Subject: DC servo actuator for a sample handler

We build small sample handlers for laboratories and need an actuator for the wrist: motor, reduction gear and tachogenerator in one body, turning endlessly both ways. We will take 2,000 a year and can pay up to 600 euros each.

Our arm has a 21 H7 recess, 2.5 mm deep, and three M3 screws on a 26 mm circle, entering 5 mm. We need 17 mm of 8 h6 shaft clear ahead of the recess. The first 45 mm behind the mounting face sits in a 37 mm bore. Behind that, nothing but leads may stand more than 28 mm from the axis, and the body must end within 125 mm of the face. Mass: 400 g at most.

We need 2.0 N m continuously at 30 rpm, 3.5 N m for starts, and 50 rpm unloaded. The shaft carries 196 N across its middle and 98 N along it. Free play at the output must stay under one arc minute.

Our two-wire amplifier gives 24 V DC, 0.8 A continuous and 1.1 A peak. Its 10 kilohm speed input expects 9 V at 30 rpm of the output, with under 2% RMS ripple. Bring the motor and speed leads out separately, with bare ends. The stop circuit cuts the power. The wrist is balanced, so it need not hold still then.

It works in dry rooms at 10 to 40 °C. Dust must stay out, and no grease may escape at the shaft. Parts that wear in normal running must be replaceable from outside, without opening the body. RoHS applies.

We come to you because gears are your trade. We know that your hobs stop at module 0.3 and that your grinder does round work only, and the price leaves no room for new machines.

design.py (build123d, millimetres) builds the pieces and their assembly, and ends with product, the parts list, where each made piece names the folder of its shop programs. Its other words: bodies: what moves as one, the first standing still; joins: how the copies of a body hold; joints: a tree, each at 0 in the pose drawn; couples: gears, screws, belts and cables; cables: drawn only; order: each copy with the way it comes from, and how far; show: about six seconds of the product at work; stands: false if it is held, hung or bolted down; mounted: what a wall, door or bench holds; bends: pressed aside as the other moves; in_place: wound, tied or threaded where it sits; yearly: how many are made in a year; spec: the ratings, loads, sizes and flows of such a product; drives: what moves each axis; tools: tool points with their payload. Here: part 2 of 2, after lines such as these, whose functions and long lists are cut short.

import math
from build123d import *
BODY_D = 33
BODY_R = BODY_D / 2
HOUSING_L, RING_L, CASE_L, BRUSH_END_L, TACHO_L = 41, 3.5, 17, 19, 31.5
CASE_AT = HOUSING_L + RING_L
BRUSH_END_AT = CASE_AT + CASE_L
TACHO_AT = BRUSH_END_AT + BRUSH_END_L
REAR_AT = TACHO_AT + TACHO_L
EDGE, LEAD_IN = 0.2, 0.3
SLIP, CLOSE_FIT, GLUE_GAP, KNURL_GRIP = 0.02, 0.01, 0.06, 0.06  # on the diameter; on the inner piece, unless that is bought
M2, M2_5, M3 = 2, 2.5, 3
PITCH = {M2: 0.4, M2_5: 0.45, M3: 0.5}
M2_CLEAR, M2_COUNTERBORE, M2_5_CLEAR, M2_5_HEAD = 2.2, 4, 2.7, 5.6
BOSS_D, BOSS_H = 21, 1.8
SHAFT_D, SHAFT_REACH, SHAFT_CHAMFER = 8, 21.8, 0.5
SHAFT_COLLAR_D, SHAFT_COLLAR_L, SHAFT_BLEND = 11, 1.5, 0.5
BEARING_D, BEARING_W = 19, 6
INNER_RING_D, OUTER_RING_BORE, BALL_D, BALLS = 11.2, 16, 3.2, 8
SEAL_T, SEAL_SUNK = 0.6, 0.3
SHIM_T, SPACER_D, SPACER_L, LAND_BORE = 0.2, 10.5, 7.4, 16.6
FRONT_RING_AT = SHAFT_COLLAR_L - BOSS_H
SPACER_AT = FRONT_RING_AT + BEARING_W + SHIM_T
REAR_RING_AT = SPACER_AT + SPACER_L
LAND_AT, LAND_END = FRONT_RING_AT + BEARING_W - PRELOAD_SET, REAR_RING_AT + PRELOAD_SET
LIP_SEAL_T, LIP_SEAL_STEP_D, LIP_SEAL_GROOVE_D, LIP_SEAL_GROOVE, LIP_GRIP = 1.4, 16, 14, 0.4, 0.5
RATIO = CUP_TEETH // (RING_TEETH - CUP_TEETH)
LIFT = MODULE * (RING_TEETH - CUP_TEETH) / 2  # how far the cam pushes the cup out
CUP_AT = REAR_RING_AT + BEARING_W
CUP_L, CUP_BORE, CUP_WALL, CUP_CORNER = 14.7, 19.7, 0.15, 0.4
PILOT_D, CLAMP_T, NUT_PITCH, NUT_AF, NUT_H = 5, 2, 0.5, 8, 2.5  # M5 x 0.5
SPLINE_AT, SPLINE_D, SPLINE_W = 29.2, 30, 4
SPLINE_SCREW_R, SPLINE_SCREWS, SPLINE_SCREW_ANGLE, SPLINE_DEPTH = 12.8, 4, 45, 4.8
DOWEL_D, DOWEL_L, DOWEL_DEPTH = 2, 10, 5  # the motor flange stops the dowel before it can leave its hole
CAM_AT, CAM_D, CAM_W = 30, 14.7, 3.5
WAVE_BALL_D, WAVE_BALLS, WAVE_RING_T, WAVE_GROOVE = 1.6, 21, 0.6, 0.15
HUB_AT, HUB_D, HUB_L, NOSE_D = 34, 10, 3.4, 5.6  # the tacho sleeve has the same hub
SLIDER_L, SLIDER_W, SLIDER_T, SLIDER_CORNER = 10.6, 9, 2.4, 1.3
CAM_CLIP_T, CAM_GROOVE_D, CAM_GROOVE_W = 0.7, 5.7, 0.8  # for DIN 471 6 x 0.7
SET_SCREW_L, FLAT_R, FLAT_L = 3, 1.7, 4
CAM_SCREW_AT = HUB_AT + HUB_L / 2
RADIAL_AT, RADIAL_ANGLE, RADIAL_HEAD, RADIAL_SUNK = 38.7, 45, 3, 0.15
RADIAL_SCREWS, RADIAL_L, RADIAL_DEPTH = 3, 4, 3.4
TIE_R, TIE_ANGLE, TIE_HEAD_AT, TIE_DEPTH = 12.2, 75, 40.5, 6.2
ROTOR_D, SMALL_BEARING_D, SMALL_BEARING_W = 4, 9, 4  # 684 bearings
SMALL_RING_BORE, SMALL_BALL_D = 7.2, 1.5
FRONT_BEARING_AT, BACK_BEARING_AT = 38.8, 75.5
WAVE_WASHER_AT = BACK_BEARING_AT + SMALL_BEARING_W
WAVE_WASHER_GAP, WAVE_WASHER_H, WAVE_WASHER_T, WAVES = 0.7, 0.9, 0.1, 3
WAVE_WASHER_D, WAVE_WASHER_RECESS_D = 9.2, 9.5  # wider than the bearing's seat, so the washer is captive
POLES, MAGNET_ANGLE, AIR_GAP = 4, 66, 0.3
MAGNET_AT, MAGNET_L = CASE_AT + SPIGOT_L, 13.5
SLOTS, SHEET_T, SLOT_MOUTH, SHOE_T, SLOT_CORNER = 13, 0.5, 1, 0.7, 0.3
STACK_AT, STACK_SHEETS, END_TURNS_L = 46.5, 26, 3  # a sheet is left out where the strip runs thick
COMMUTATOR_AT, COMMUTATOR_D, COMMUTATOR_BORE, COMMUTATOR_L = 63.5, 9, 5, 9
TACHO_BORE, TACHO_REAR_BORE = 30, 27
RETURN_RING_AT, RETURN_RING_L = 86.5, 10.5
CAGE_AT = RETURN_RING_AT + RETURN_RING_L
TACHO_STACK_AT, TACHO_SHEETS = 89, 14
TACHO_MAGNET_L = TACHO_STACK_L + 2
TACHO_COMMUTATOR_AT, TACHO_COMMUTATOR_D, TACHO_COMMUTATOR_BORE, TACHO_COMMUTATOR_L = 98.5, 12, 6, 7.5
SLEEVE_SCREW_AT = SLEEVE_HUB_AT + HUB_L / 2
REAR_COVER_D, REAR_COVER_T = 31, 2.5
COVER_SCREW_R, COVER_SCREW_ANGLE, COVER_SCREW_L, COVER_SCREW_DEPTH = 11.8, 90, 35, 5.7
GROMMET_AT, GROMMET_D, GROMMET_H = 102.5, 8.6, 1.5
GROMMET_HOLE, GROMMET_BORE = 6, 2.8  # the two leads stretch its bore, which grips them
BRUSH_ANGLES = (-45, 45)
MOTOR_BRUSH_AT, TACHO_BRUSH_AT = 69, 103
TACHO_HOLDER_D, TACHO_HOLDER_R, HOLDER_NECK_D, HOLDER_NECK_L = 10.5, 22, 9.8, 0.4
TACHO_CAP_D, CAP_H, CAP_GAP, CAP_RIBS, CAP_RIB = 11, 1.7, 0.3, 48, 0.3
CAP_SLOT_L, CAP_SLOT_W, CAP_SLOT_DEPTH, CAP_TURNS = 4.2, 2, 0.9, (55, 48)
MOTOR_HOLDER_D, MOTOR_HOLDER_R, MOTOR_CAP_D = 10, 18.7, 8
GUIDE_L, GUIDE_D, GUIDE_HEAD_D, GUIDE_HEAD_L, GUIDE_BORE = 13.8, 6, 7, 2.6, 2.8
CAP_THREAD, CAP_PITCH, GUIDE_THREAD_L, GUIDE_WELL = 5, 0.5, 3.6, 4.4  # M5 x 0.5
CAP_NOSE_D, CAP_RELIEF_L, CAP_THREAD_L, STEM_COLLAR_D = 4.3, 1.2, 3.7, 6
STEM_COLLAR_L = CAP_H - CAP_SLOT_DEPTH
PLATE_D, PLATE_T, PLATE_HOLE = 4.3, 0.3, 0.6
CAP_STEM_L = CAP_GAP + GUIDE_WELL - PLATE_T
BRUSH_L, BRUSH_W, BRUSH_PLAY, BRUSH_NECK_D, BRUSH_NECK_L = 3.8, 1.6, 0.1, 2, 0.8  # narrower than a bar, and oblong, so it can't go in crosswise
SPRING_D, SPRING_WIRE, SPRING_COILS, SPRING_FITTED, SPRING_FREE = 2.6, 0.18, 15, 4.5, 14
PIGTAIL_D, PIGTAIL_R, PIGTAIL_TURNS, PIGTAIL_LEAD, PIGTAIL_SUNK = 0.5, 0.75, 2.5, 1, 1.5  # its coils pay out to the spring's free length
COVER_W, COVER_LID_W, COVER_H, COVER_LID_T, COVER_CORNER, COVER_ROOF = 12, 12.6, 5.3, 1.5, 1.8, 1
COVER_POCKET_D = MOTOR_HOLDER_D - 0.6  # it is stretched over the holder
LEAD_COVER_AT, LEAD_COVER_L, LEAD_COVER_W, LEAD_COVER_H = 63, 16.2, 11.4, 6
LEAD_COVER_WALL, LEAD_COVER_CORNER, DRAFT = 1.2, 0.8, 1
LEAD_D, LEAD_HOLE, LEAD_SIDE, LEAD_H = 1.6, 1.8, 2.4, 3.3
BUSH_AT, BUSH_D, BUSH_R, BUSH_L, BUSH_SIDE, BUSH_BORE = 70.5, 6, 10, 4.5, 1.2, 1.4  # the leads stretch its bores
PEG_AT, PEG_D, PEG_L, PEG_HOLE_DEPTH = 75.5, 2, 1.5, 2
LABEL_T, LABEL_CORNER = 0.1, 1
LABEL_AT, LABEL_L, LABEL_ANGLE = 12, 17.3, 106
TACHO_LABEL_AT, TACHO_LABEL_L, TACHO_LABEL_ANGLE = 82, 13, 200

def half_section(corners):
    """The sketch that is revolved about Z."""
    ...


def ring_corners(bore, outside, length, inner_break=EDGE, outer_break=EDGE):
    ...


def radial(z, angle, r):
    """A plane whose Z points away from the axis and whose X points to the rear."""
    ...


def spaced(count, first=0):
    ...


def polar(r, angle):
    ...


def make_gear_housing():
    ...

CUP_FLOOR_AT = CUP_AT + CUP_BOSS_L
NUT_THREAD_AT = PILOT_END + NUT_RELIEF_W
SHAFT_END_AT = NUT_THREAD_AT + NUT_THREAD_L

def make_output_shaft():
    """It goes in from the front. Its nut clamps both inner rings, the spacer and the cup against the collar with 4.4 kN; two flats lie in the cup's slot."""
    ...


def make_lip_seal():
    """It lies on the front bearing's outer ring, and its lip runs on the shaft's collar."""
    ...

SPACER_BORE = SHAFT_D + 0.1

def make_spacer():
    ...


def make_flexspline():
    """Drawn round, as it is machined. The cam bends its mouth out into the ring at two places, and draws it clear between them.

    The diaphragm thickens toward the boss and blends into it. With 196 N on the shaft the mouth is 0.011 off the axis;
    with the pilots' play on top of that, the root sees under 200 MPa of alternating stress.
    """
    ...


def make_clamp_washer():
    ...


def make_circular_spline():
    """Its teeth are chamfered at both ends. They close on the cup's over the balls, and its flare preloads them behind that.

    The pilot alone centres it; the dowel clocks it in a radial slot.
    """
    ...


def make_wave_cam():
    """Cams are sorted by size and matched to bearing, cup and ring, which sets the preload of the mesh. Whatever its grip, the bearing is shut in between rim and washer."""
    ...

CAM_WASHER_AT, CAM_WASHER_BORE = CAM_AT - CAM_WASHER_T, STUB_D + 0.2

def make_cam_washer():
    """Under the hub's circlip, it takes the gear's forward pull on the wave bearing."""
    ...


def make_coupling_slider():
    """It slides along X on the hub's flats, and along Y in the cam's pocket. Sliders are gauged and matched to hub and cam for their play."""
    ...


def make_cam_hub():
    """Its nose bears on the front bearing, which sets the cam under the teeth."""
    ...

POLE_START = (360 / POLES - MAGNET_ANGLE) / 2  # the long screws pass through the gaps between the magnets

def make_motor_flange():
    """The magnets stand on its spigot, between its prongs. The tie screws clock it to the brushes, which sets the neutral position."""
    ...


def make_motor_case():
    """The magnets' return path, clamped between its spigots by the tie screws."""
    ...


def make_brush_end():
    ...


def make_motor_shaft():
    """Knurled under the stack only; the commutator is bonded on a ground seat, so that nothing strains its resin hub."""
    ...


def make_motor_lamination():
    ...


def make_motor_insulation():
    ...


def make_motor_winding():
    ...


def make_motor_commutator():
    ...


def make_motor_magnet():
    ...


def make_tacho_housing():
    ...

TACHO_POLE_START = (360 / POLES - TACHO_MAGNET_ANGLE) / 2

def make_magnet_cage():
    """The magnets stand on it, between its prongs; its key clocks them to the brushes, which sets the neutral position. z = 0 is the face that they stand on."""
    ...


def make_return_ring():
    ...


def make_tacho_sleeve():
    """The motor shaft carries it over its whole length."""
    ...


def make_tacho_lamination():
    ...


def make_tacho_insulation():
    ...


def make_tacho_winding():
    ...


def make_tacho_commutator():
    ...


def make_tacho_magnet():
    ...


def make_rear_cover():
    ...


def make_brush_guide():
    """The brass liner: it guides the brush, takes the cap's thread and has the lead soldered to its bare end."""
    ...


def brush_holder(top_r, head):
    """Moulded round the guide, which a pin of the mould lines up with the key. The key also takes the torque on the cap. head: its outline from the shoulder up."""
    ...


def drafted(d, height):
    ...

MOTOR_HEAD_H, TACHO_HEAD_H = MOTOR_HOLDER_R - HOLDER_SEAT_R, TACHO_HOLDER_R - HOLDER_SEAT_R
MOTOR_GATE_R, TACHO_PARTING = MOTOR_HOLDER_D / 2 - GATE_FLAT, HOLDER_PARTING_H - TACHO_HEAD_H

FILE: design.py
def make_motor_brush_holder():
    """The flat for the gate lies opposite the key, under the brush cover."""
    body = brush_holder(MOTOR_HOLDER_R, [(MOTOR_HOLDER_D, -MOTOR_HEAD_H), (drafted(MOTOR_HOLDER_D, MOTOR_HEAD_H), 0)])
    with BuildPart() as holder:
        add(body)
        with BuildSketch(Plane.XZ):
            Polygon((-MOTOR_HOLDER_D, -MOTOR_HEAD_H), (-MOTOR_GATE_R, -MOTOR_HEAD_H), (-drafted(2 * MOTOR_GATE_R, MOTOR_HEAD_H) / 2, 0), (-MOTOR_HOLDER_D, 0), align=None)
        extrude(amount=MOTOR_HOLDER_D / 2, both=True, mode=Mode.SUBTRACT)
    return holder.part


def make_tacho_brush_holder():
    return brush_holder(TACHO_HOLDER_R, [(TACHO_HOLDER_D, -TACHO_HEAD_H), (TACHO_HOLDER_D, TACHO_PARTING), (drafted(TACHO_HOLDER_D, -TACHO_PARTING), -HOLDER_NECK_L),
                                         (HOLDER_NECK_D, -HOLDER_NECK_L), (HOLDER_NECK_D, 0)])


CAP_STEM_CORNERS = [(0, -CAP_STEM_L), (CAP_NOSE_D, -CAP_STEM_L), (CAP_NOSE_D, -CAP_THREAD_L), (CAP_THREAD, (CAP_THREAD - CAP_NOSE_D) / 2 - CAP_THREAD_L),
                    (CAP_THREAD, -CAP_RELIEF_L), (CAP_NOSE_D, -CAP_RELIEF_L), (CAP_NOSE_D, 0), (STEM_COLLAR_D, 0), (STEM_COLLAR_D, STEM_COLLAR_L), (0, STEM_COLLAR_L)]


def make_cap_stem():
    """The cap's threaded insert; z = 0 is the underside of the cap. Five turns of thread press its nose on the contact plate."""
    with BuildPart() as stem:
        revolve(half_section(CAP_STEM_CORNERS), Axis.Z)
    return stem.part


def brush_cap(d, ribs):
    """Moulded over the stem's knurled collar, which is the floor of the slot."""
    with BuildPart() as cap:
        revolve(half_section([(0, STEM_COLLAR_L), (STEM_COLLAR_D, STEM_COLLAR_L), (STEM_COLLAR_D, 0), (d, 0), (d, CAP_H, LEAD_IN), (0, CAP_H)]), Axis.Z)
        with BuildSketch():
            RectangleRounded(CAP_SLOT_L, CAP_SLOT_W, EDGE)
            if ribs:
                with PolarLocations(d / 2, ribs, 180 / ribs):
                    Rectangle(CAP_RIB, CAP_RIB, rotation=45)
        extrude(amount=CAP_H, mode=Mode.SUBTRACT)
    return cap.part


def make_motor_brush_cap():
    return brush_cap(MOTOR_CAP_D, 0)


def make_tacho_brush_cap():
    return brush_cap(TACHO_CAP_D, CAP_RIBS)


def make_contact_plate():
    with BuildPart() as plate:
        with BuildSketch():
            Circle(PLATE_D / 2)
            Circle(PLATE_HOLE / 2, mode=Mode.SUBTRACT)
        extrude(amount=PLATE_T)
    return plate.part


def make_brush_spring():
    with BuildPart() as spring:
        with BuildSketch():
            Circle(SPRING_D / 2)
            Circle(SPRING_D / 2 - SPRING_WIRE, mode=Mode.SUBTRACT)
        extrude(amount=SPRING_FITTED)
    return spring.part


def spring_seat(holder_r):
    return holder_r - GUIDE_WELL - SPRING_FITTED


def brush(holder_r, commutator_d):
    """z = 0 is the spring's seat; the face is bedded to the commutator."""
    length = spring_seat(holder_r)
    with BuildPart() as carbon:
        with BuildSketch():
            Rectangle(BRUSH_L, BRUSH_W)
        extrude(amount=-length)
        with Locations((0, 0, -length)):
            Cylinder(commutator_d / 2, 2 * BRUSH_L, rotation=(0, 90, 0), mode=Mode.SUBTRACT)
        with BuildSketch():
            Circle(BRUSH_NECK_D / 2)
            Rectangle(BRUSH_L, BRUSH_W, mode=Mode.INTERSECT)
        extrude(amount=BRUSH_NECK_L)
        with Locations((0, 0, BRUSH_NECK_L)):
            Hole(PIGTAIL_D / 2, PIGTAIL_SUNK)
    return carbon.part


def make_pigtail():
    """It comes tamped into the brush, lies in loose coils inside the spring and is soldered into the contact plate. z = 0 is the spring's seat."""
    low, high, up = Vector(0, 0, BRUSH_NECK_L), Vector(0, 0, SPRING_FITTED), Vector(0, 0, 1)
    height = SPRING_FITTED - BRUSH_NECK_L - 2 * PIGTAIL_LEAD
    with BuildPart() as braid:
        with BuildLine():
            Line(low - up * PIGTAIL_SUNK, low)
            coils = Helix(height / PIGTAIL_TURNS, height, PIGTAIL_R, center=low + up * PIGTAIL_LEAD)
            Spline(low, coils @ 0, tangents=(up, coils % 0))
            Spline(coils @ 1, high, tangents=(coils % 1, up))
            Line(high, high + up * PLATE_T)
        with BuildSketch(Plane.XY.offset(BRUSH_NECK_L - PIGTAIL_SUNK)):
            Circle(PIGTAIL_D / 2)
        sweep()
    return braid.part


def make_motor_brush():
    return brush(MOTOR_HOLDER_R, COMMUTATOR_D)


def make_tacho_brush():
    return brush(TACHO_HOLDER_R, TACHO_COMMUTATOR_D)


# ---------------------------------------------------------------- covers: Z points outward, z = 0 is the body's skin

SADDLE_DROP = 2


def body_skin(length):
    with BuildPart() as skin:
        with Locations((0, 0, -BODY_R)):
            Cylinder(BODY_R, length, rotation=(0, 90, 0))
    return skin.part


def make_brush_cover():
    skin = body_skin(2 * COVER_W)
    with BuildPart() as cover:
        with BuildSketch(Plane.XY.offset(COVER_H)):
            RectangleRounded(COVER_LID_W, COVER_LID_W, COVER_CORNER)
        extrude(amount=-COVER_LID_T)
        fillet(cover.edges().group_by(Axis.Z)[-1], COVER_LID_T / 2)
        with BuildSketch(Plane.XY.offset(COVER_H - COVER_LID_T)):
            RectangleRounded(COVER_W, COVER_W, COVER_CORNER - (COVER_LID_W - COVER_W) / 2)
        extrude(amount=COVER_LID_T - COVER_H - SADDLE_DROP)
        add(skin, mode=Mode.SUBTRACT)
        with BuildSketch(Plane.XY.offset(COVER_H - COVER_ROOF)):
            Circle(COVER_POCKET_D / 2)
        extrude(amount=-COVER_H - SADDLE_DROP, mode=Mode.SUBTRACT)
    return cover.part


def lead_cover_block(inset):
    """The cover's outside, or with a wall's inset the room in it."""
    with BuildPart() as block:
        with BuildSketch(Plane.XY.offset(-SADDLE_DROP)):
            RectangleRounded(LEAD_COVER_L - 2 * inset, LEAD_COVER_W - 2 * inset, LEAD_COVER_CORNER)
        extrude(amount=SADDLE_DROP + LEAD_COVER_H - inset, taper=DRAFT)
        fillet(block.edges().group_by(Axis.Z)[-1], LEAD_COVER_CORNER / 2)
    return block.part


LEAD_COVER_MIDDLE = LEAD_COVER_AT + LEAD_COVER_L / 2


def make_lead_cover():
    outside, room, skin = lead_cover_block(0), lead_cover_block(LEAD_COVER_WALL), body_skin(2 * LEAD_COVER_L)
    with BuildPart() as cover:
        add(outside)
        add([room, skin], mode=Mode.SUBTRACT)
        with BuildSketch(Plane.XY.offset(LEAD_COVER_H - LEAD_COVER_WALL)):
            with Locations((PEG_AT - LEAD_COVER_MIDDLE, 0)):
                Circle(PEG_D / 2 + 0.1)
        extrude(amount=LEAD_COVER_WALL - LEAD_COVER_H - PEG_L, taper=DRAFT)
        with BuildSketch(Plane.YZ):
            with Locations((-LEAD_SIDE, LEAD_H), (LEAD_SIDE, LEAD_H)):
                Circle(LEAD_HOLE / 2)
        extrude(amount=-LEAD_COVER_L, mode=Mode.SUBTRACT)
    return cover.part


def make_lead_bush():
    """It keeps the motor's leads off the metal, and takes a pull off their soldered ends."""
    with BuildPart() as bush:
        revolve(half_section([(0, 0), (BUSH_D - GLUE_GAP, 0, LEAD_IN), (BUSH_D - GLUE_GAP, BUSH_L), (0, BUSH_L)]), Axis.Z)
        with Locations((0, -BUSH_SIDE, BUSH_L), (0, BUSH_SIDE, BUSH_L)):
            Hole(BUSH_BORE / 2)
    return bush.part


# ---------------------------------------------------------------- bought pieces

def make_grommet():
    wall = BODY_R - math.sqrt((TACHO_REAR_BORE / 2) ** 2 - (GROMMET_D / 2) ** 2)
    with BuildPart() as grommet:
        revolve(half_section([(GROMMET_BORE, -wall - 1, LEAD_IN), (GROMMET_D, -wall - 1, 0.6), (GROMMET_D, -wall), (GROMMET_HOLE, -wall), (GROMMET_HOLE, 0),
                              (GROMMET_D, 0), (GROMMET_D, GROMMET_H), (GROMMET_BORE, GROMMET_H, LEAD_IN)]), Axis.Z)
        fillet(grommet.edges().group_by(Axis.Z)[-1].sort_by(SortBy.RADIUS)[-1], GROMMET_H / 2)
    return grommet.part


def label(length, angle):
    with BuildPart() as film:
        revolve(half_section([(BODY_D, 0), (BODY_D + 2 * LABEL_T, 0), (BODY_D + 2 * LABEL_T, length), (BODY_D, length)]), Axis.Z, angle)
        fillet(film.edges().filter_by(lambda e: e.length < 2 * LABEL_T), LABEL_CORNER)
    return film.part


def make_type_label():
    return label(LABEL_L, LABEL_ANGLE)


def make_tacho_label():
    return label(TACHO_LABEL_L, TACHO_LABEL_ANGLE)


def plain_ring(bore, outside, length):
    with BuildPart() as ring:
        with BuildSketch():
            Circle(outside / 2)
            Circle(bore / 2, mode=Mode.SUBTRACT)
        extrude(amount=length)
    return ring.part


BALL_R = (INNER_RING_D + OUTER_RING_BORE) / 4
SMALL_BALL_R = (NOSE_D + SMALL_RING_BORE) / 4


def outer_ring(bore, outside, width, ball_r, ball_d):
    with BuildPart() as ring:
        revolve(half_section(ring_corners(bore, outside, width, 0.1, outside / 64)), Axis.Z)
        with Locations((0, 0, width / 2)):
            Torus(ball_r, 0.51 * ball_d, mode=Mode.SUBTRACT)
    return ring.part


def inner_ring(bore, outside, width, ball_r, ball_d):
    """With its balls."""
    # The balls' cage is left out
    with BuildPart() as ring:
        revolve(half_section(ring_corners(bore, outside, width, bore / 27, 0.1)), Axis.Z)
        with Locations((0, 0, width / 2)), PolarLocations(ball_r, BALLS):
            Sphere(ball_d / 2, rotation=(0, 90, 0))
    return ring.part


def make_output_bearing_outer_ring():
    return outer_ring(OUTER_RING_BORE, BEARING_D, BEARING_W, BALL_R, BALL_D)


def make_output_bearing_inner_ring():
    return inner_ring(SHAFT_D, INNER_RING_D, BEARING_W, BALL_R, BALL_D)


def make_motor_bearing_outer_ring():
    return outer_ring(SMALL_RING_BORE, SMALL_BEARING_D, SMALL_BEARING_W, SMALL_BALL_R, SMALL_BALL_D)


def make_motor_bearing_inner_ring():
    return inner_ring(ROTOR_D, NOSE_D, SMALL_BEARING_W, SMALL_BALL_R, SMALL_BALL_D)


def bearing_seal(lip, bore):
    """Its lip rubs on the inner ring."""
    middle = (lip + bore) / 2
    with BuildPart() as seal:
        revolve(half_section([(lip, 0.3), (middle, 0.3), (middle + 0.4, 0), (bore, 0), (bore, SEAL_T), (lip, SEAL_T)]), Axis.Z)
    return seal.part


def make_output_bearing_seal():
    return bearing_seal(INNER_RING_D, OUTER_RING_BORE)


def make_motor_bearing_seal():
    return bearing_seal(NOSE_D, SMALL_RING_BORE)


WAVE_BALL_R = CUP_BORE / 2 - WAVE_RING_T + WAVE_GROOVE - WAVE_BALL_D / 2


def make_wave_bearing_outer_ring():
    """Drawn round like the cup that it lies in; the balls bend both."""
    with BuildPart() as ring:
        revolve(half_section(ring_corners(CUP_BORE - 2 * WAVE_RING_T, CUP_BORE, CAM_W, 0.1)), Axis.Z)
        with Locations((0, 0, CAM_W / 2)):
            Torus(WAVE_BALL_R, WAVE_BALL_D / 2, mode=Mode.SUBTRACT)
    return ring.part


def make_wave_bearing_inner_ring():
    """With its balls, as it sits on the cam."""
    with BuildPart() as ring:
        with BuildSketch():
            Ellipse(CAM_D / 2 + WAVE_RING_T + LIFT, CAM_D / 2 + WAVE_RING_T - LIFT)
            Ellipse(CAM_D / 2 + LIFT, CAM_D / 2 - LIFT, mode=Mode.SUBTRACT)
        extrude(amount=CAM_W)
        with Locations(*[radial(CAM_W / 2, angle, WAVE_BALL_R + LIFT * math.cos(math.radians(2 * angle))) for angle in spaced(WAVE_BALLS)]):
            Sphere(WAVE_BALL_D / 2)
    return ring.part


def circlip(bore, outside, thickness, lug_r, lug_d, gap):
    lug_y = (gap + lug_d) / 2
    with BuildPart() as clip:
        with BuildSketch():
            Circle(outside / 2)
            Circle(bore / 2, mode=Mode.SUBTRACT)
            Rectangle(outside, gap + lug_d / 2, align=(Align.MIN, Align.CENTER), mode=Mode.SUBTRACT)
            with Locations(*[(math.sqrt(lug_r ** 2 - lug_y ** 2), side * lug_y) for side in (-1, 1)]):
                Circle(lug_d / 2)
                Circle(lug_d / 4, mode=Mode.SUBTRACT)
        extrude(amount=thickness)
    return clip.part


def make_cam_circlip():
    return circlip(CAM_GROOVE_D, 8, CAM_CLIP_T, 4.2, 2.4, 0.8)


def make_wave_washer():
    """It preloads both motor bearings with 6 N."""
    # Free it is 1.1 high; it is drawn half way to that, 0.2 into the lip that it presses on
    rise, steps = WAVE_WASHER_H - WAVE_WASHER_T, 8
    with BuildPart() as wave:
        for k in range(steps + 1):
            with BuildSketch(Plane.XZ.rotated((0, 0, 360 * k / steps / WAVES))):
                with Locations((SMALL_RING_BORE / 2, rise * math.sin(math.pi * k / steps) ** 2)):
                    Rectangle((WAVE_WASHER_D - SMALL_RING_BORE) / 2, WAVE_WASHER_T, align=Align.MIN)
        loft()
    with BuildPart() as washer:
        with PolarLocations(0, WAVES):
            add(wave.part)
    return washer.part


def screw(d, length, head, key=0, key_depth=0):
    """head: the outline from the shank up to the axis."""
    with BuildPart() as bolt:
        revolve(half_section([(0, -length), (d, -length, 0.12 * d), *head]), Axis.Z)
        with BuildSketch(Plane.XY.offset(head[-1][1])):
            if key:
                RegularPolygon(key / 2, 6, major_radius=False)
            else:
                Rectangle(1.7, 0.4)
                Rectangle(0.4, 1.7)
        extrude(amount=-key_depth, mode=Mode.SUBTRACT)
    return bolt.part


def make_cap_screw(length):
    return screw(M2, length, [(M2, 0), (3.8, 0), (3.8, 2, EDGE), (0, 2)], 1.5, 1.1)


def make_set_screw():
    return screw(M2, SET_SCREW_L, [(M2, 0), (0, 0)], 0.9, 1.2)


def make_cover_screw():
    return screw(M2_5, COVER_SCREW_L, [(M2_5, (M2_5 - M2_5_HEAD) / 2), (M2_5_HEAD, 0), (0, 0)], 1.5, 1.1)


def make_radial_screw():
    return screw(M2, RADIAL_L, [(M2, (M2 - RADIAL_HEAD) / 2), (RADIAL_HEAD, 0), (0, 0)], key_depth=0.6)


def make_clamp_nut():
    with BuildPart() as nut:
        with BuildSketch():
            RegularPolygon(NUT_AF / 2, 6, major_radius=False)
        extrude(amount=NUT_H)
        revolve(half_section(ring_corners(PILOT_D, NUT_AF + 1.4, NUT_H, EDGE, 0.7)), Axis.Z, mode=Mode.INTERSECT)
    return nut.part


def make_dowel():
    with BuildPart() as dowel:
        revolve(half_section([(0, 0), (DOWEL_D, 0, EDGE), (DOWEL_D, DOWEL_L, EDGE), (0, DOWEL_L)]), Axis.Z)
    return dowel.part


# ---------------------------------------------------------------- assembly

BODY = Plane(origin=(0, 0, BODY_R), x_dir=(0, 0, 1), z_dir=(0, 1, 0)).location  # Z runs to the rear, X up
TO_FRONT = Rot(180, 0, 0)


def at(station, angle=0, r=0):
    """A place on the axis, or r from it, with Z to the rear."""
    return BODY * Rot(0, 0, angle) * Pos(r, 0, station)


def out(station, angle, r):
    """A place r from the axis, with Z outward."""
    return BODY * radial(station, angle, r).location


BRUSH_PLACES = [(MOTOR_BRUSH_AT, angle, MOTOR_HOLDER_R) for angle in BRUSH_ANGLES] + [(TACHO_BRUSH_AT, angle, TACHO_HOLDER_R) for angle in BRUSH_ANGLES]
MOTOR_PLACES, TACHO_PLACES = BRUSH_PLACES[:2], BRUSH_PLACES[2:]
OUTER_RINGS, INNER_RINGS = (LAND_AT - BEARING_W, LAND_END), (FRONT_RING_AT, REAR_RING_AT)
ROTOR_BEARINGS = (FRONT_BEARING_AT, BACK_BEARING_AT)


def seal_places(stations, width):
    return [place for station in stations for place in (at(station + SEAL_SUNK), at(station + width - SEAL_SUNK) * TO_FRONT)]


if __name__ == "__main__":
    large_outer, large_inner, large_seal = make_output_bearing_outer_ring(), make_output_bearing_inner_ring(), make_output_bearing_seal()
    small_outer, small_inner, small_seal = make_motor_bearing_outer_ring(), make_motor_bearing_inner_ring(), make_motor_bearing_seal()
    motor_sheet, tacho_sheet, motor_magnet, tacho_magnet = make_motor_lamination(), make_tacho_lamination(), make_motor_magnet(), make_tacho_magnet()
    guide, stem, plate, spring, brush_cover = make_brush_guide(), make_cap_stem(), make_contact_plate(), make_brush_spring(), make_brush_cover()
    motor_holder, motor_cap, motor_brush = make_motor_brush_holder(), make_motor_brush_cap(), make_motor_brush()
    tacho_holder, tacho_cap, tacho_brush = make_tacho_brush_holder(), make_tacho_brush_cap(), make_tacho_brush()
    pigtail, spline_screw, tie_screw = make_pigtail(), make_cap_screw(8), make_cap_screw(25)
    set_screw, cover_screw, radial_screw = make_set_screw(), make_cover_screw(), make_radial_screw()
    assembly = Compound(children=[
        at(0) * make_gear_housing(),  # Gear housing-1
        at(0) * make_output_shaft(),  # Output shaft-1
        at(OUTER_RINGS[0] - LIP_SEAL_T) * make_lip_seal(),  # Lip seal-1
        *[at(station) * large_outer for station in OUTER_RINGS],  # Output bearing outer ring
        *[at(station) * large_inner for station in INNER_RINGS],  # Output bearing inner ring
        *[place * large_seal for place in seal_places(OUTER_RINGS, BEARING_W)],  # Output bearing seal
        at(SPACER_AT) * make_spacer(),  # Spacer-1
        at(SPACER_AT - SHIM_T) * plain_ring(SPACER_BORE, SHAFT_COLLAR_D, SHIM_T),  # Shim-1
        at(CUP_AT) * make_flexspline(),  # Flexspline-1
        at(CUP_FLOOR_AT) * make_clamp_washer(),  # Clamp washer-1
        at(CUP_FLOOR_AT + CLAMP_T) * make_clamp_nut(),  # Clamp nut-1
        at(SPLINE_AT) * make_circular_spline(),  # Circular spline-1
        at(SPLINE_AT - DOWEL_DEPTH, 0, SPLINE_SCREW_R) * make_dowel(),  # Dowel-1
        *[at(SPLINE_AT + SPLINE_W, angle, SPLINE_SCREW_R) * spline_screw for angle in spaced(SPLINE_SCREWS, SPLINE_SCREW_ANGLE)],  # Spline screw
        at(CAM_AT) * make_wave_cam(),  # Wave generator cam-1
        at(HUB_AT) * make_cam_hub(),  # Cam hub-1
        at(HUB_AT - SLIDER_T) * make_coupling_slider(),  # Coupling slider-1
        at(CAM_WASHER_AT) * make_cam_washer(),  # Cam washer-1
        at(CAM_WASHER_AT - CAM_CLIP_T) * make_cam_circlip(),  # Cam circlip-1
        at(CAM_AT) * make_wave_bearing_inner_ring(),  # Wave bearing inner ring-1
        at(CAM_AT) * make_wave_bearing_outer_ring(),  # Wave bearing outer ring-1
        *[out(station, 0, FLAT_R + SET_SCREW_L) * set_screw for station in (CAM_SCREW_AT, SLEEVE_SCREW_AT)],  # Set screw
        at(HOUSING_L) * make_motor_flange(),  # Motor flange-1
        *[out(RADIAL_AT, angle, BODY_R - RADIAL_SUNK) * radial_screw for angle in spaced(RADIAL_SCREWS, RADIAL_ANGLE)],  # Radial screw

        at(CASE_AT) * make_motor_case(),  # Motor case-1
        *[at(MAGNET_AT, angle) * motor_magnet for angle in spaced(POLES, TIE_ANGLE + POLE_START)],  # Motor magnet
        at(BRUSH_END_AT) * make_brush_end(),  # Brush end-1
        *[at(TIE_HEAD_AT, angle, TIE_R) * TO_FRONT * tie_screw for angle in spaced(2, TIE_ANGLE)],  # Tie screw
        at(CAM_AT) * make_motor_shaft(),  # Motor shaft-1
        *[at(STACK_AT + k * SHEET_T) * motor_sheet for k in range(STACK_SHEETS)],  # Motor lamination
        at(STACK_AT) * make_motor_insulation(),  # Motor insulation-1
        at(STACK_AT) * make_motor_winding(),  # Motor winding-1
        at(COMMUTATOR_AT) * make_motor_commutator(),  # Motor commutator-1
        *[at(station) * small_outer for station in ROTOR_BEARINGS],  # Motor bearing outer ring
        *[at(station) * small_inner for station in ROTOR_BEARINGS],  # Motor bearing inner ring
        *[place * small_seal for place in seal_places(ROTOR_BEARINGS, SMALL_BEARING_W)],  # Motor bearing seal
        at(WAVE_WASHER_AT) * make_wave_washer(),  # Wave washer-1
        at(WAVE_WASHER_AT) * make_tacho_sleeve(),  # Tacho sleeve-1
        *[at(TACHO_STACK_AT + k * SHEET_T) * tacho_sheet for k in range(TACHO_SHEETS)],  # Tacho lamination
        at(TACHO_STACK_AT) * make_tacho_insulation(),  # Tacho insulation-1
        at(TACHO_STACK_AT) * make_tacho_winding(),  # Tacho winding-1
        at(TACHO_COMMUTATOR_AT) * make_tacho_commutator(),  # Tacho commutator-1
        at(TACHO_AT) * make_tacho_housing(),  # Tacho housing-1
        at(RETURN_RING_AT) * make_return_ring(),  # Return ring-1
        at(CAGE_AT) * make_magnet_cage(),  # Magnet cage-1
        *[at(CAGE_AT - TACHO_MAGNET_L, angle) * tacho_magnet for angle in spaced(POLES, COVER_SCREW_ANGLE + TACHO_POLE_START)],  # Tacho magnet
        at(REAR_AT - REAR_COVER_T) * make_rear_cover(),  # Rear cover-1
        *[at(REAR_AT, angle, COVER_SCREW_R) * cover_screw for angle in spaced(2, COVER_SCREW_ANGLE)],  # Cover screw
        *[out(*place) * guide for place in BRUSH_PLACES],  # Brush guide
        *[out(*place) * motor_holder for place in MOTOR_PLACES],  # Motor brush holder
        *[out(*place) * tacho_holder for place in TACHO_PLACES],  # Tacho brush holder
        *[out(station, angle, spring_seat(r)) * motor_brush for station, angle, r in MOTOR_PLACES],  # Motor brush
        *[out(station, angle, spring_seat(r)) * tacho_brush for station, angle, r in TACHO_PLACES],  # Tacho brush
        *[out(station, angle, spring_seat(r)) * pigtail for station, angle, r in MOTOR_PLACES],  # Motor pigtail
        *[out(station, angle, spring_seat(r)) * pigtail for station, angle, r in TACHO_PLACES],  # Tacho pigtail
        *[out(station, angle, spring_seat(r)) * spring for station, angle, r in BRUSH_PLACES],  # Brush spring
        *[out(station, angle, r - GUIDE_WELL) * plate for station, angle, r in BRUSH_PLACES],  # Contact plate
        *[out(*place) * Pos(0, 0, CAP_GAP) * stem for place in BRUSH_PLACES],  # Cap stem
        *[out(*place) * Pos(0, 0, CAP_GAP) * motor_cap for place in MOTOR_PLACES],  # Motor brush cap
        *[out(*place) * Pos(0, 0, CAP_GAP) * Rot(0, 0, turn) * tacho_cap for place, turn in zip(TACHO_PLACES, CAP_TURNS)],  # Tacho brush cap
        *[out(MOTOR_BRUSH_AT, angle, BODY_R) * brush_cover for angle in BRUSH_ANGLES],  # Brush cover
        out(LEAD_COVER_MIDDLE, 0, BODY_R) * make_lead_cover(),  # Lead cover-1
        out(BUSH_AT, 0, BUSH_R) * make_lead_bush(),  # Lead bush-1
        out(GROMMET_AT, 0, BODY_R) * make_grommet(),  # Grommet-1
        at(LABEL_AT, -LABEL_ANGLE / 2) * make_type_label(),  # Type label-1
        at(TACHO_LABEL_AT, -TACHO_LABEL_ANGLE / 2) * make_tacho_label(),  # Tacho label-1
    ])


# ---------------------------------------------------------------- leads

# The way of each lead outside the body: both pairs are wound into a hank and tied with their own ends.
MOTOR_CREAM = [
    (0, 57.1, 36.2), (-5.3, 52.8, 36), (-11.3, 45.8, 36.3), (-16.4, 30.2, 40.2), (-21.3, 21.5, 39.8), (-27.9, 18.7, 39.1), (-34.3, 21.8, 38.9),
    (-36.3, 30.7, 39.4), (-32.1, 42.6, 39.2), (-26, 52.3, 39.9), (-18.5, 59.1, 40.5), (-11.2, 59.7, 42.3), (-7, 53.5, 42.5), (-9.4, 44.3, 40.9),
    (-13.4, 35.6, 37.2), (-19.8, 26.9, 35), (-27.9, 21.4, 34.7), (-36, 22.4, 35.2), (-40.7, 29, 37), (-39, 39.4, 39.7), (-33, 51.4, 42.1),
    (-25, 62, 44.1), (-16.7, 68.2, 45), (-8.8, 69.3, 44), (-3.4, 63.6, 41.1), (-4.6, 52.9, 38.6), (-9.5, 42.9, 35.3), (-18.6, 31.8, 38.7),
    (-26.1, 20.6, 44.1), (-29.9, 14.6, 39.9), (-30.4, 16.6, 31.3), (-29.6, 23.9, 29.2), (-29.3, 28.1, 35.7), (-31.4, 22.9, 43.7), (-38.2, 20.4, 45.3),
    (-43.5, 23.1, 40.5), (-41, 30.5, 33.4), (-33.8, 38, 32.9), (-27, 45.6, 37.8), (-21.7, 54.3, 43), (-15.8, 59.5, 46)]
MOTOR_BLACK = [
    (-3.8, 58.2, 36.1), (-8.4, 52.6, 35.6), (-14, 44, 35.2), (-18.5, 32.5, 36.7), (-24, 23.9, 38.3), (-30.6, 22.2, 38.1), (-35.8, 27.1, 37.6),
    (-36.5, 35.6, 38.3), (-32.1, 45.9, 40), (-24.5, 56.2, 42.6), (-16.1, 62.7, 43.7), (-7.8, 63.9, 43.2), (-3.5, 57.2, 41.4), (-8.6, 42.1, 41.6),
    (-13.8, 31, 39.1), (-21, 21.6, 37.2), (-28.8, 17.9, 37.6), (-35.7, 20, 38.1), (-39.7, 27.8, 39), (-37.7, 38.3, 40.2), (-31.4, 50.8, 41.9),
    (-23.6, 63, 41.9), (-14.8, 71.5, 41.9), (-6.8, 71.8, 42.3), (-1.9, 63.6, 41.9), (-3.4, 48.7, 41), (-8.3, 36.8, 38.7), (-16.2, 30.7, 37.9),
    (-23.4, 22.1, 42.7), (-27.4, 16.6, 38.6), (-27.4, 18.4, 30.2), (-26, 26.1, 28.2), (-26.9, 30.8, 34.8), (-30.9, 25.8, 42.9), (-37.5, 23.6, 44.1),
    (-42.7, 26.2, 39.8), (-41.3, 33.5, 33.4), (-33.9, 40.7, 32.7), (-27.6, 49, 35.7), (-23, 58.3, 39.9), (-19.1, 63, 43.3)]
TACHO_CREAM = [
    (2.5, 100.9, 39.7), (11.2, 99.7, 42.5), (22.6, 103.7, 41.1), (33.2, 104.5, 40), (41.9, 100, 39), (48.6, 90.2, 39), (52.2, 76.2, 39),
    (52.2, 60.6, 39), (47.8, 46, 39), (39.6, 35.9, 38.1), (30.3, 34.3, 37.8), (23.1, 41.9, 37.6), (18.2, 55.9, 37), (17, 72.8, 37),
    (21.5, 89.1, 36.9), (29.9, 98.5, 38.2), (39.9, 96.3, 40.9), (46.9, 86.3, 42.2), (50.1, 73.8, 41.2), (49.7, 60.3, 38), (44.7, 49.5, 37.2),
    (36.3, 43.7, 38), (27.4, 44.6, 39), (20.8, 52.3, 40.1), (19.4, 65.7, 41), (24.5, 81.9, 38.9), (32.6, 91.2, 39.3), (40.8, 90.6, 40.8),
    (46.4, 81.3, 41.5), (48.3, 68.5, 41.3), (45.8, 55.2, 41.8), (39.8, 47.8, 40.8), (32.1, 47.2, 40.9), (26.1, 54.5, 41.2), (23, 68.5, 42.1),
    (22.1, 83.1, 44), (28, 95.5, 44), (39.3, 102.7, 41), (45.6, 101.5, 36.8), (46.9, 94.3, 34.6), (41.9, 80.7, 40.9), (44, 75.9, 45.5),
    (50.9, 74.9, 46.3), (55.6, 77.2, 40.5), (52.7, 75.8, 33.3), (46.4, 68.9, 33), (37.1, 47.8, 43), (36.2, 34.6, 44.9), (37.7, 25.9, 45.1)]
TACHO_RED = [
    (2.4, 102.6, 39.5), (11.3, 101.4, 42.7), (23.5, 106.2, 39.7), (33.8, 106.4, 38.1), (42.8, 101, 37.2), (50.4, 92.1, 35.7), (53.5, 76.2, 37.9),
    (53.6, 60.2, 38), (49.6, 45.1, 38), (41.2, 34.1, 37), (30.5, 32.4, 37), (22.2, 40.2, 37.6), (17.7, 54.4, 38.8), (17.1, 71.8, 38.7),
    (22, 87, 39), (29.3, 94.3, 40), (39.2, 93.9, 40.9), (46.6, 85.7, 40.8), (50.4, 73.3, 39), (51, 60.1, 36.6), (45.2, 47.3, 38.8),
    (36.2, 40.3, 39.9), (26.7, 41.2, 41), (19.4, 50, 41), (18.2, 67.6, 39.2), (23, 83, 39.2), (29.4, 89.1, 41), (38, 88, 41.8),
    (45.1, 81.6, 40.5), (49, 69.1, 39.8), (47.1, 54.4, 41), (40.6, 45.9, 41.1), (31.9, 44.1, 41.9), (25.2, 50.3, 43.1), (22.8, 63.9, 44),
    (25.2, 80, 44.1), (32.7, 91.4, 44.6), (42.7, 97, 42.5), (48, 95.5, 38.4), (48.1, 88.7, 35.8), (42.7, 78.1, 40.8), (44.4, 73.2, 45.5),
    (51.2, 71.7, 46.3), (55.8, 73.5, 40.4), (52.7, 72.4, 33.2), (46.7, 66.1, 33.2), (38.8, 46.1, 43.1), (38.8, 34.4, 45), (39.6, 25.1, 45.1)]
TACHO_LEAD_D, STRAND_D, STRIPPED_L, LEAD_BEND = 1.5, 0.9, 4, 5


def cable(d, finish, stops):
    return {"d": d, "finish": finish, "through": [["frame", list(point), list(Vector(way).normalized())] for point, way in stops]}


def lead(d, colour, inside, hank):
    """A lead from its brush guide through the hank, and its stripped and tinned end."""
    points = [Vector(point) for point in (inside[-1][0], *hank)]
    outside = [(here, after - before) for before, here, after in zip(points, points[1:], [*points[2:], points[-1]])]
    end, way = outside[-1]
    return [cable(d, colour, inside + outside), cable(STRAND_D, "tin", [(end, way), (end + way.normalized() * STRIPPED_L, way)])]


def motor_lead(side, colour, hank):
    """Up through the bush in the brush end, and forward out of the lead cover."""
    x, level = side * LEAD_SIDE, BODY_D + LEAD_H
    solder = out(MOTOR_BRUSH_AT, side * BRUSH_ANGLES[1], MOTOR_HOLDER_R - GUIDE_L + 1.5) * Pos(*polar(GUIDE_D / 2, side * 60), 0)
    bush = [((side * BUSH_SIDE, BUSH_AT, BODY_R + r), (0, 0, 1)) for r in (BUSH_R, BUSH_R + BUSH_L)]
    cover = [((x, station, level), (0, -1, 0)) for station in (LEAD_COVER_AT + LEAD_COVER_WALL, LEAD_COVER_AT - 0.2)]
    return lead(LEAD_D, colour, [(solder.position, (-side, 0, 1)), *bush, *cover], hank)


def tacho_lead(side, colour, hank):
    """From the guide's inner end up through the grommet."""
    station = GROMMET_AT + side * (TACHO_LEAD_D + 0.1) / 2
    x, _, z = (out(station, side * BRUSH_ANGLES[1], TACHO_HOLDER_R - GUIDE_L) * Pos(0, side * (GUIDE_D / 2 - 0.5), 0)).position
    return lead(TACHO_LEAD_D, colour, [((x, station, z), (-side, 0, 0.2)), ((0, station, z + LEAD_BEND - 0.5), (0, 0, 1)),
                                       ((0, station, BODY_D + GROMMET_H), (0, 0, 1))], hank)


# ---------------------------------------------------------------- product

FRONT, REAR, UP = [0, -1, 0], [0, 1, 0], [0, 0, 1]


def copies(name, count):
    return [f"{name}-{k + 1}" for k in range(count)]


def outward(angle):
    up, right = polar(1, angle)
    return [right, 0, up]


def made(name, material, finish, **more):
    return {name: {"folder": name.lower().replace(" ", "_"), "material": material, "finish": finish, **more}}


def bought(name, sold_as, material, finish, grams, **more):
    return {name: {"bought": sold_as, "material": material, "finish": finish, "grams": grams, **more}}


def thread(male, d, pitch, start, end):
    return [{"male": male, "d": d, "pitch": pitch, "from": [0, 0, start], "to": [0, 0, end]}]


def put(names, way=None, travel=0):
    step = {"put": [names] if isinstance(names, str) else names}
    return {**step, "from": way, "travel": travel} if way else step


def bearing(name, k):
    return [f"{name} bearing {part}" for part in (f"outer ring-{k}", f"inner ring-{k}", f"seal-{2 * k - 1}", f"seal-{2 * k}")]


def stacked(sheets):
    return [put(sheets[0]), *[put(sheet, REAR, 2) for sheet in sheets[1:]]]


MOTOR_SHEETS, TACHO_STACK = copies("Motor lamination", STACK_SHEETS), copies("Tacho lamination", TACHO_SHEETS)
HOLDERS = copies("Motor brush holder", 2) + copies("Tacho brush holder", 2)
BRUSHES = copies("Motor brush", 2) + copies("Tacho brush", 2)
CAPS = copies("Motor brush cap", 2) + copies("Tacho brush cap", 2)
GUIDES, STEMS, SPRINGS, PLATES = copies("Brush guide", 4), copies("Cap stem", 4), copies("Brush spring", 4), copies("Contact plate", 4)
PIGTAILS = copies("Motor pigtail", 2) + copies("Tacho pigtail", 2)
BRUSH_WAYS = [outward(angle) for _, angle, _ in BRUSH_PLACES]
OUTPUT_BEARING = "deep groove ball bearing 698-2RS C3, 8 x 19 x 6"
MOTOR_BEARING = "deep groove ball bearing 684-2RS C3, 4 x 9 x 4"  # its rubbing seals keep the gear's grease off the commutator
WAVE_BEARING = "flexible thin-section ball bearing 14.7 x 19.7 x 3.5"
MOTOR_BRUSH = "copper graphite brush 3.8 x 1.6 x 5.3 with pigtail, 1.5 A"
TACHO_BRUSH = "silver graphite brush 3.8 x 1.6 x 7 with pigtail"
EPOXY = "insulating epoxy resin, class F, sold as a powder and fused on 0.15 thick"

product = {
    "name": "DC servo actuator with strain wave gear and tachogenerator",
    "yearly": 2000,
    "pieces": {
        **made("Gear housing", "aluminium 6061-T6", "black paint", inside="aluminium"),  # the mounting face and boss are masked and stay bright
        **made("Output shaft", "alloy steel 42CrMo4", "steel", threads=thread(True, PILOT_D, NUT_PITCH, SHAFT_END_AT, NUT_THREAD_AT)),
        **made("Lip seal", "rubber NBR", "black rubber"),
        **made("Spacer", "free-cutting steel 11SMnPb30", "steel"),
        **made("Flexspline", "alloy steel 42CrMo4", "steel", flexible=True),
        **made("Clamp washer", "steel C45", "steel"),
        **made("Circular spline", "alloy steel 42CrMo4", "steel"),
        **made("Wave generator cam", "alloy steel 42CrMo4", "steel"),
        **made("Cam washer", "stainless spring steel 301", "stainless steel"),
        **made("Cam hub", "alloy steel 42CrMo4", "steel"),
        **made("Coupling slider", "brass C360", "brass"),
        **made("Motor flange", "aluminium 6061-T6", "aluminium"),
        **made("Motor case", "mild steel S235", "black paint"),
        **made("Brush end", "aluminium 6061-T6", "black paint"),
        **made("Motor shaft", "stainless steel 420", "stainless steel"),
        **made("Motor lamination", "electrical steel M400-50A", "steel"),
        **made("Tacho lamination", "electrical steel M400-50A", "steel"),
        **made("Tacho sleeve", "brass C360", "brass"),
        **made("Tacho housing", "aluminium 6061-T6", "aluminium"),
        **made("Return ring", "mild steel S235", "zinc steel"),
        **made("Magnet cage", "PBT-GF30 V0", "black plastic"),
        **made("Rear cover", "aluminium 6061-T6", "aluminium"),
        **made("Brush guide", "brass C360", "brass", threads=thread(False, CAP_THREAD, CAP_PITCH, 0, -GUIDE_THREAD_L)),
        **made("Motor brush holder", "PBT-GF30 V0", "black plastic"),
        **made("Tacho brush holder", "PBT-GF30 V0", "black plastic"),
        **made("Cap stem", "brass C360", "blackened brass", threads=thread(True, CAP_THREAD, CAP_PITCH, -CAP_RELIEF_L, -CAP_THREAD_L)),
        **made("Motor brush cap", "PBT-GF30 V0", "black plastic"),
        **made("Tacho brush cap", "PBT-GF30 V0", "black plastic"),
        **made("Brush spring", "stainless steel 304", "stainless steel"),
        **made("Contact plate", "brass C260", "brass"),
        **made("Brush cover", "rubber CR", "black rubber"),
        **made("Lead cover", "PBT-GF30 V0", "black plastic"),
        **made("Lead bush", "rubber CR", "black rubber"),
        **bought("Output bearing outer ring", OUTPUT_BEARING, "bearing steel 100Cr6", "steel", 3.4),
        **bought("Output bearing inner ring", OUTPUT_BEARING, "bearing steel 100Cr6", "steel", 3.4),
        **bought("Output bearing seal", OUTPUT_BEARING, "rubber NBR", "black rubber", 0.2),
        **bought("Wave bearing outer ring", WAVE_BEARING, "bearing steel 100Cr6", "steel", 0.9, flexible=True),
        **bought("Wave bearing inner ring", WAVE_BEARING, "bearing steel 100Cr6", "steel", 1.2),
        **bought("Motor bearing outer ring", MOTOR_BEARING, "bearing steel 100Cr6", "steel", 0.6),
        **bought("Motor bearing inner ring", MOTOR_BEARING, "bearing steel 100Cr6", "steel", 0.4),
        **bought("Motor bearing seal", MOTOR_BEARING, "rubber NBR", "black rubber", 0.01),
        **bought("Cam circlip", "circlip DIN 471 6 x 0.7", "spring steel", "blackened steel", 0.1, flexible=True),
        **bought("Shim", "precision shim ring 8 x 11 x 0.2, sold in steps of 0.01", "spring steel", "steel", 0.07),
        **bought("Wave washer", "bearing preload washer, three waves, 7.2 x 9.2 x 0.1, 1.1 high", "spring steel", "blackened steel", 0.02, flexible=True),
        **bought("Motor magnet", "arc magnet, bonded neodymium 0.62 T, R14.5 x R10.8 x 13.5", "bonded neodymium", "dark grey", 4.35),
        **bought("Tacho magnet", "arc magnet, alnico 5, R13.5 x R9.3 x 9, 45 degrees", "alnico", "dark grey", 2.45),
        **bought("Motor insulation", EPOXY, "epoxy resin", "green plastic", 0.55),
        **bought("Tacho insulation", EPOXY, "epoxy resin", "green plastic", 0.28),
        # The wire is wound in the insulated slots and varnished; each winding is drawn as one body
        **bought("Motor winding", "enamelled copper wire 0.16 mm, class F: armature winding of 13 x 55 turns, 24 V 0.8 A, 9 ohm", "copper", "copper", 7.4),
        **bought("Tacho winding", "enamelled copper wire 0.08 mm, class B: generator winding of 13 x 160 turns, 3 V per 1000 rpm, 77 ohm", "copper", "copper", 4.1),
        **bought("Motor commutator", "moulded commutator, 13 copper bars, 9.2 x 5 x 9, bore with a flat", "copper", "copper", 2.2),
        **bought("Tacho commutator", "moulded commutator, 13 silver bars, 12.2 x 6 x 7.5, bore with a flat", "silver", "silver", 3.2),
        **bought("Motor brush", MOTOR_BRUSH, "graphite", "dark grey", 0.14),
        **bought("Motor pigtail", MOTOR_BRUSH, "copper", "copper", 0.02, flexible=True),
        **bought("Tacho brush", TACHO_BRUSH, "graphite", "dark grey", 0.18),
        **bought("Tacho pigtail", TACHO_BRUSH, "copper", "copper", 0.02, flexible=True),
        **bought("Grommet", "rubber grommet for a 6 mm hole, groove 3.7, bore 2.8", "rubber CR", "black rubber", 0.25),
        **bought("Type label", "self-adhesive foil label 30 x 17", "PET", "#c9cacd plastic", 0.07),
        **bought("Tacho label", "self-adhesive film label 58 x 13", "PET", "black plastic", 0.1),
        **bought("Radial screw", "countersunk precision screw JCIS 10-70 M2x4, class 8.8, yellow zinc, cross recess", "steel", "brass", 0.1, threads=thread(True, M2, PITCH[M2], -0.5, -RADIAL_L)),
        "Clamp nut": {"bought": "ISO4035 M5x0.5"},
        "Spline screw": {"bought": "ISO4762 M2x8"},
        "Tie screw": {"bought": "ISO4762 M2x25"},
        "Cover screw": {"bought": "ISO10642 M2.5x35"},
        "Set screw": {"bought": "ISO4026 M2x3"},
        "Dowel": {"bought": "ISO2338 2x10"},
    },
    "bodies": {
        "frame": ["Gear housing-1"],
        "output": ["Output shaft-1", *copies("Output bearing inner ring", 2), "Spacer-1", "Shim-1", "Flexspline-1", "Clamp washer-1", "Clamp nut-1",
                   "Wave bearing outer ring-1"],
        "rotor": ["Motor shaft-1", *MOTOR_SHEETS, "Motor insulation-1", "Motor winding-1", "Motor commutator-1", *copies("Motor bearing inner ring", 2),
                  "Wave generator cam-1", "Cam hub-1", "Coupling slider-1", "Cam washer-1", "Cam circlip-1",
                  "Wave bearing inner ring-1", *copies("Set screw", 2), "Tacho sleeve-1", *TACHO_STACK, "Tacho insulation-1", "Tacho winding-1", "Tacho commutator-1"],
    },
    # The nut and every steel screw are set with threadlocker, and the output bearings' outer rings with retaining compound, which holds them when the housing is warm.
    # Every soldered joint and tinned end is of lead-free Sn96.5Ag3Cu0.5.
    # Gear and coupling take 1.5 g of grease, which is not drawn
    "joins": [
        *[[ring, "Gear housing-1", "press"] for ring in copies("Output bearing outer ring", 2)],
        ["Output bearing inner ring-1", "Output shaft-1", "press"], ["Lip seal-1", "Gear housing-1", "glue"],
        ["Cam circlip-1", "Cam hub-1", "snap"], ["Wave washer-1", "Brush end-1", "snap"], ["Dowel-1", "Gear housing-1", "press"],
        ["Wave bearing inner ring-1", "Wave generator cam-1", "press"],
        *[[sheet, behind, "glue"] for stack in (MOTOR_SHEETS, TACHO_STACK) for sheet, behind in zip(stack, stack[1:])],
        *[[name, "Motor shaft-1", "press"] for name in (*MOTOR_SHEETS, *copies("Motor bearing inner ring", 2))],
        *[[name, "Tacho sleeve-1", "press"] for name in TACHO_STACK],
        ["Motor commutator-1", "Motor shaft-1", "glue"], ["Tacho commutator-1", "Tacho sleeve-1", "glue"],
        ["Motor bearing outer ring-1", "Motor flange-1", "glue"],
        ["Motor insulation-1", MOTOR_SHEETS[0], "glue"], ["Motor winding-1", "Motor insulation-1", "tie"], ["Motor winding-1", "Motor commutator-1", "solder"],
        ["Tacho insulation-1", TACHO_STACK[0], "glue"], ["Tacho winding-1", "Tacho insulation-1", "tie"], ["Tacho winding-1", "Tacho commutator-1", "solder"],
        *[[pigtail, plate, "solder"] for pigtail, plate in zip(PIGTAILS, PLATES)],
        *[[magnet, "Motor case-1", "glue"] for magnet in copies("Motor magnet", POLES)],
        *[[magnet, "Return ring-1", "glue"] for magnet in copies("Tacho magnet", POLES)],
        ["Return ring-1", "Tacho housing-1", "glue"],
        *[[holder, guide, "overmould"] for holder, guide in zip(HOLDERS, GUIDES)],
        *[[cap, stem, "overmould"] for cap, stem in zip(CAPS, STEMS)],
        *[[holder, "Brush end-1", "glue"] for holder in HOLDERS[:2]],
        *[[holder, "Tacho housing-1", "glue"] for holder in HOLDERS[2:]],
        *[[cover, holder, "press"] for cover, holder in zip(copies("Brush cover", 2), HOLDERS)],
        ["Lead bush-1", "Brush end-1", "glue"], ["Lead cover-1", "Brush end-1", "glue"], ["Grommet-1", "Tacho housing-1", "snap"],
        ["Type label-1", "Gear housing-1", "glue"], ["Tacho label-1", "Tacho housing-1", "glue"],
    ],
    "joints": [
        {"name": "output", "type": "hinge", "on": "frame", "moves": "output", "at": [0, 0, BODY_R], "axis": FRONT},
        {"name": "rotor", "type": "hinge", "on": "frame", "moves": "rotor", "at": [0, STACK_AT, BODY_R], "axis": FRONT},
    ],
    # Each turn of the cam moves the cup back by the two teeth that the fixed ring has more.
    "couples": [{"follows": "rotor", "drive": "output", "ratio": -RATIO, "between": ["Wave generator cam-1", "Flexspline-1"]}],
    "bends": [["Wave bearing outer ring-1", "Wave bearing inner ring-1"]],
    # The motor gives 0.043 N m per ampere at its brushes. Times 100, with 0.28 A lost to friction under load, seals included: 2.2 N m at 0.8 A, 3.5 at 1.1 A.
    # With 9 ohm between the leads, 30 rpm at 0.8 A takes 21 V, and 50 rpm idle takes 24 when warm.
    "drives": [{"joint": "output", "by": ["Motor magnet-1", "Motor winding-1"], "rated": 2.0, "peak": 3.5, "speed": 300, "brake": False}],
    "tools": [{"on": "Output shaft-1", "at": [0, -(SHAFT_REACH + BOSS_H) / 2, BODY_R], "payload_kg": 20}],  # the rated 196 N across the shaft
    # Supply: 24 V from an outside four-quadrant amplifier, 0.8 A rated and 1.1 A peak. Its stop circuit cuts this rail; there is no brake and no board.
    # Motor: amplifier, cream lead (AWG 22, 3 A), guide 2, contact plate, pigtail, brush, commutator, winding, and back by guide 1 and the black lead.
    # Tachogenerator: 3 V per 1000 rpm, 15 V at most, from guides 4 and 3 by the red and the cream lead (AWG 24) to the amplifier's 10 kilohm speed input.
    # Its magnets are charged in place and weakened until it gives that voltage.
    "cables": [
        *motor_lead(1, "#e6d3b8 plastic", MOTOR_CREAM), *motor_lead(-1, "black plastic", MOTOR_BLACK),
        *tacho_lead(1, "#b3212f plastic", TACHO_RED), *tacho_lead(-1, "#e6d3b8 plastic", TACHO_CREAM),
    ],
    # Holders and caps come from the mould with their brass in them; the leads are soldered on before the armatures go in
    "order": [
        *[{"group": f"holder {k}", "steps": [put(guide), put(holder, [-v for v in way], 16)]} for k, (guide, holder, way) in enumerate(zip(GUIDES, HOLDERS, BRUSH_WAYS))],
        *[{"group": f"cap {k}", "steps": [put(stem), put(cap, way, 3)]} for k, (stem, cap, way) in enumerate(zip(STEMS, CAPS, BRUSH_WAYS))],
        *[{"group": f"brush {k}", "steps": [put([BRUSHES[k], PIGTAILS[k]]), put(SPRINGS[k], way, 6), put(PLATES[k], way, 2)]} for k, way in enumerate(BRUSH_WAYS)],
        {"group": "motor stack", "steps": stacked(MOTOR_SHEETS)},
        {"group": "tacho stack", "steps": stacked(TACHO_STACK)},
        # Wound and varnished, each armature is tested at 500 V and balanced. The motor's commutator is then turned true to the journals within 0.005.
        {"group": "armature", "steps": [
            put("Motor shaft-1"), put("@motor stack", REAR, 62), {"put": ["Motor insulation-1"], "in_place": "poured"}, put("Motor commutator-1", REAR, 45),
            {"put": ["Motor winding-1"], "in_place": "wound"}, put(bearing("Motor", 1), FRONT, 15), put(bearing("Motor", 2), REAR, 33)]},
        # The stack closes the sleeve's bore, so the bore is sized last: it is reamed to 4 H7 again once the stack is pressed on.
        {"group": "tacho armature", "steps": [
            put("Tacho sleeve-1"), put("@tacho stack", REAR, 19), {"put": ["Tacho insulation-1"], "in_place": "poured"}, put("Tacho commutator-1", REAR, 10),
            {"put": ["Tacho winding-1"], "in_place": "wound"}]},
        {"group": "brush gear", "steps": [put("Brush end-1"), *[put(f"@holder {k}", BRUSH_WAYS[k], 14) for k in (0, 1)], put("Lead bush-1", UP, 10), put("Wave washer-1", FRONT, 22)]},
        {"group": "tacho field", "steps": [
            put("Tacho housing-1"), put("Magnet cage-1", FRONT, 22), put("Return ring-1", FRONT, 20), put(copies("Tacho magnet", POLES), FRONT, 19),
            *[put(f"@holder {k}", BRUSH_WAYS[k], 11) for k in (2, 3)], put("Grommet-1", UP, 8)]},
        {"group": "cam", "steps": [put("Wave generator cam-1"), put(["Wave bearing inner ring-1", "Wave bearing outer ring-1"], FRONT, 6)]},
        {"group": "wave generator", "steps": [
            put("Cam hub-1"), put("Coupling slider-1", FRONT, 8), put("@cam", FRONT, 8), put("Cam washer-1", FRONT, 4), put("Cam circlip-1", FRONT, 4)]},
        {"group": "motor", "steps": [
            put("Motor flange-1"), put("Motor case-1", REAR, 6), put(copies("Motor magnet", POLES), REAR, 18), put("@armature", REAR, 34),
            put("@brush gear", REAR, 48), put(copies("Tie screw", 2), FRONT, 38), put("@tacho armature", REAR, 29), put("Set screw-2", UP, 15),
            # Here the tacho's commutator is turned true within 0.005, on the motor's own bearings, which takes out the play of its sleeve.
            put("@tacho field", REAR, 28), put("Rear cover-1", REAR, 5), put(copies("Cover screw", 2), REAR, 38),
            *[put(f"@{name} {k}", way, 20) for k, way in enumerate(BRUSH_WAYS) for name in ("brush", "cap")],
            put("@wave generator", FRONT, 11), put("Set screw-1", UP, 15)]},
        {"group": "output shaft", "steps": [put("Output shaft-1"), put(bearing("Output", 1), REAR, 30), put("Shim-1", REAR, 24), put("Spacer-1", REAR, 24)]},
        # Each output bearing is pressed into the housing by a tool that bears on both its rings.
        put("Gear housing-1"), put("Dowel-1", REAR, 17), put("@output shaft", FRONT, 31), put(bearing("Output", 2), REAR, 30), put("Lip seal-1", FRONT, 24),
        put("Flexspline-1", REAR, 24), put("Clamp washer-1", REAR, 21), put("Clamp nut-1", REAR, 19),
        put("Circular spline-1", REAR, 14), put(copies("Spline screw", SPLINE_SCREWS), REAR, 19),
        put("@motor", REAR, 15),
        *[put(name, outward(angle), 7) for name, angle in zip(copies("Radial screw", RADIAL_SCREWS), spaced(RADIAL_SCREWS, RADIAL_ANGLE))],
        *[put(name, way, 9) for name, way in zip(copies("Brush cover", 2), BRUSH_WAYS)], put("Lead cover-1", UP, 9),
        put("Type label-1", UP, 9), put("Tacho label-1", UP, 24),
    ],
    "show": [{"move": {"output": 360}, "seconds": 2, "steady": True}, {"move": {"output": 180}, "seconds": 1.2}, {"move": {"output": 270}, "seconds": 1},
             {"move": {"output": 0}, "seconds": 1.8}],
    "stands": False,
    "mounted": ["Gear housing-1"],
    "spec": {
        "grams": 350,
        "volts": 24, "watts": 19,
        "mates": [["Gear housing-1", "PCD 26"], ["Gear housing-1", "M3"]],
        "loads": [{"on": "Output shaft-1", "newtons": 196, "way": [0, 0, -1], "at": [0, -(SHAFT_REACH + BOSS_H) / 2, BODY_R]},
                  {"on": "Output shaft-1", "newtons": 98, "way": REAR, "at": [0, -SHAFT_REACH, BODY_R]},
                  {"joint": "output", "newton_metres": 3.5}],
    },
}
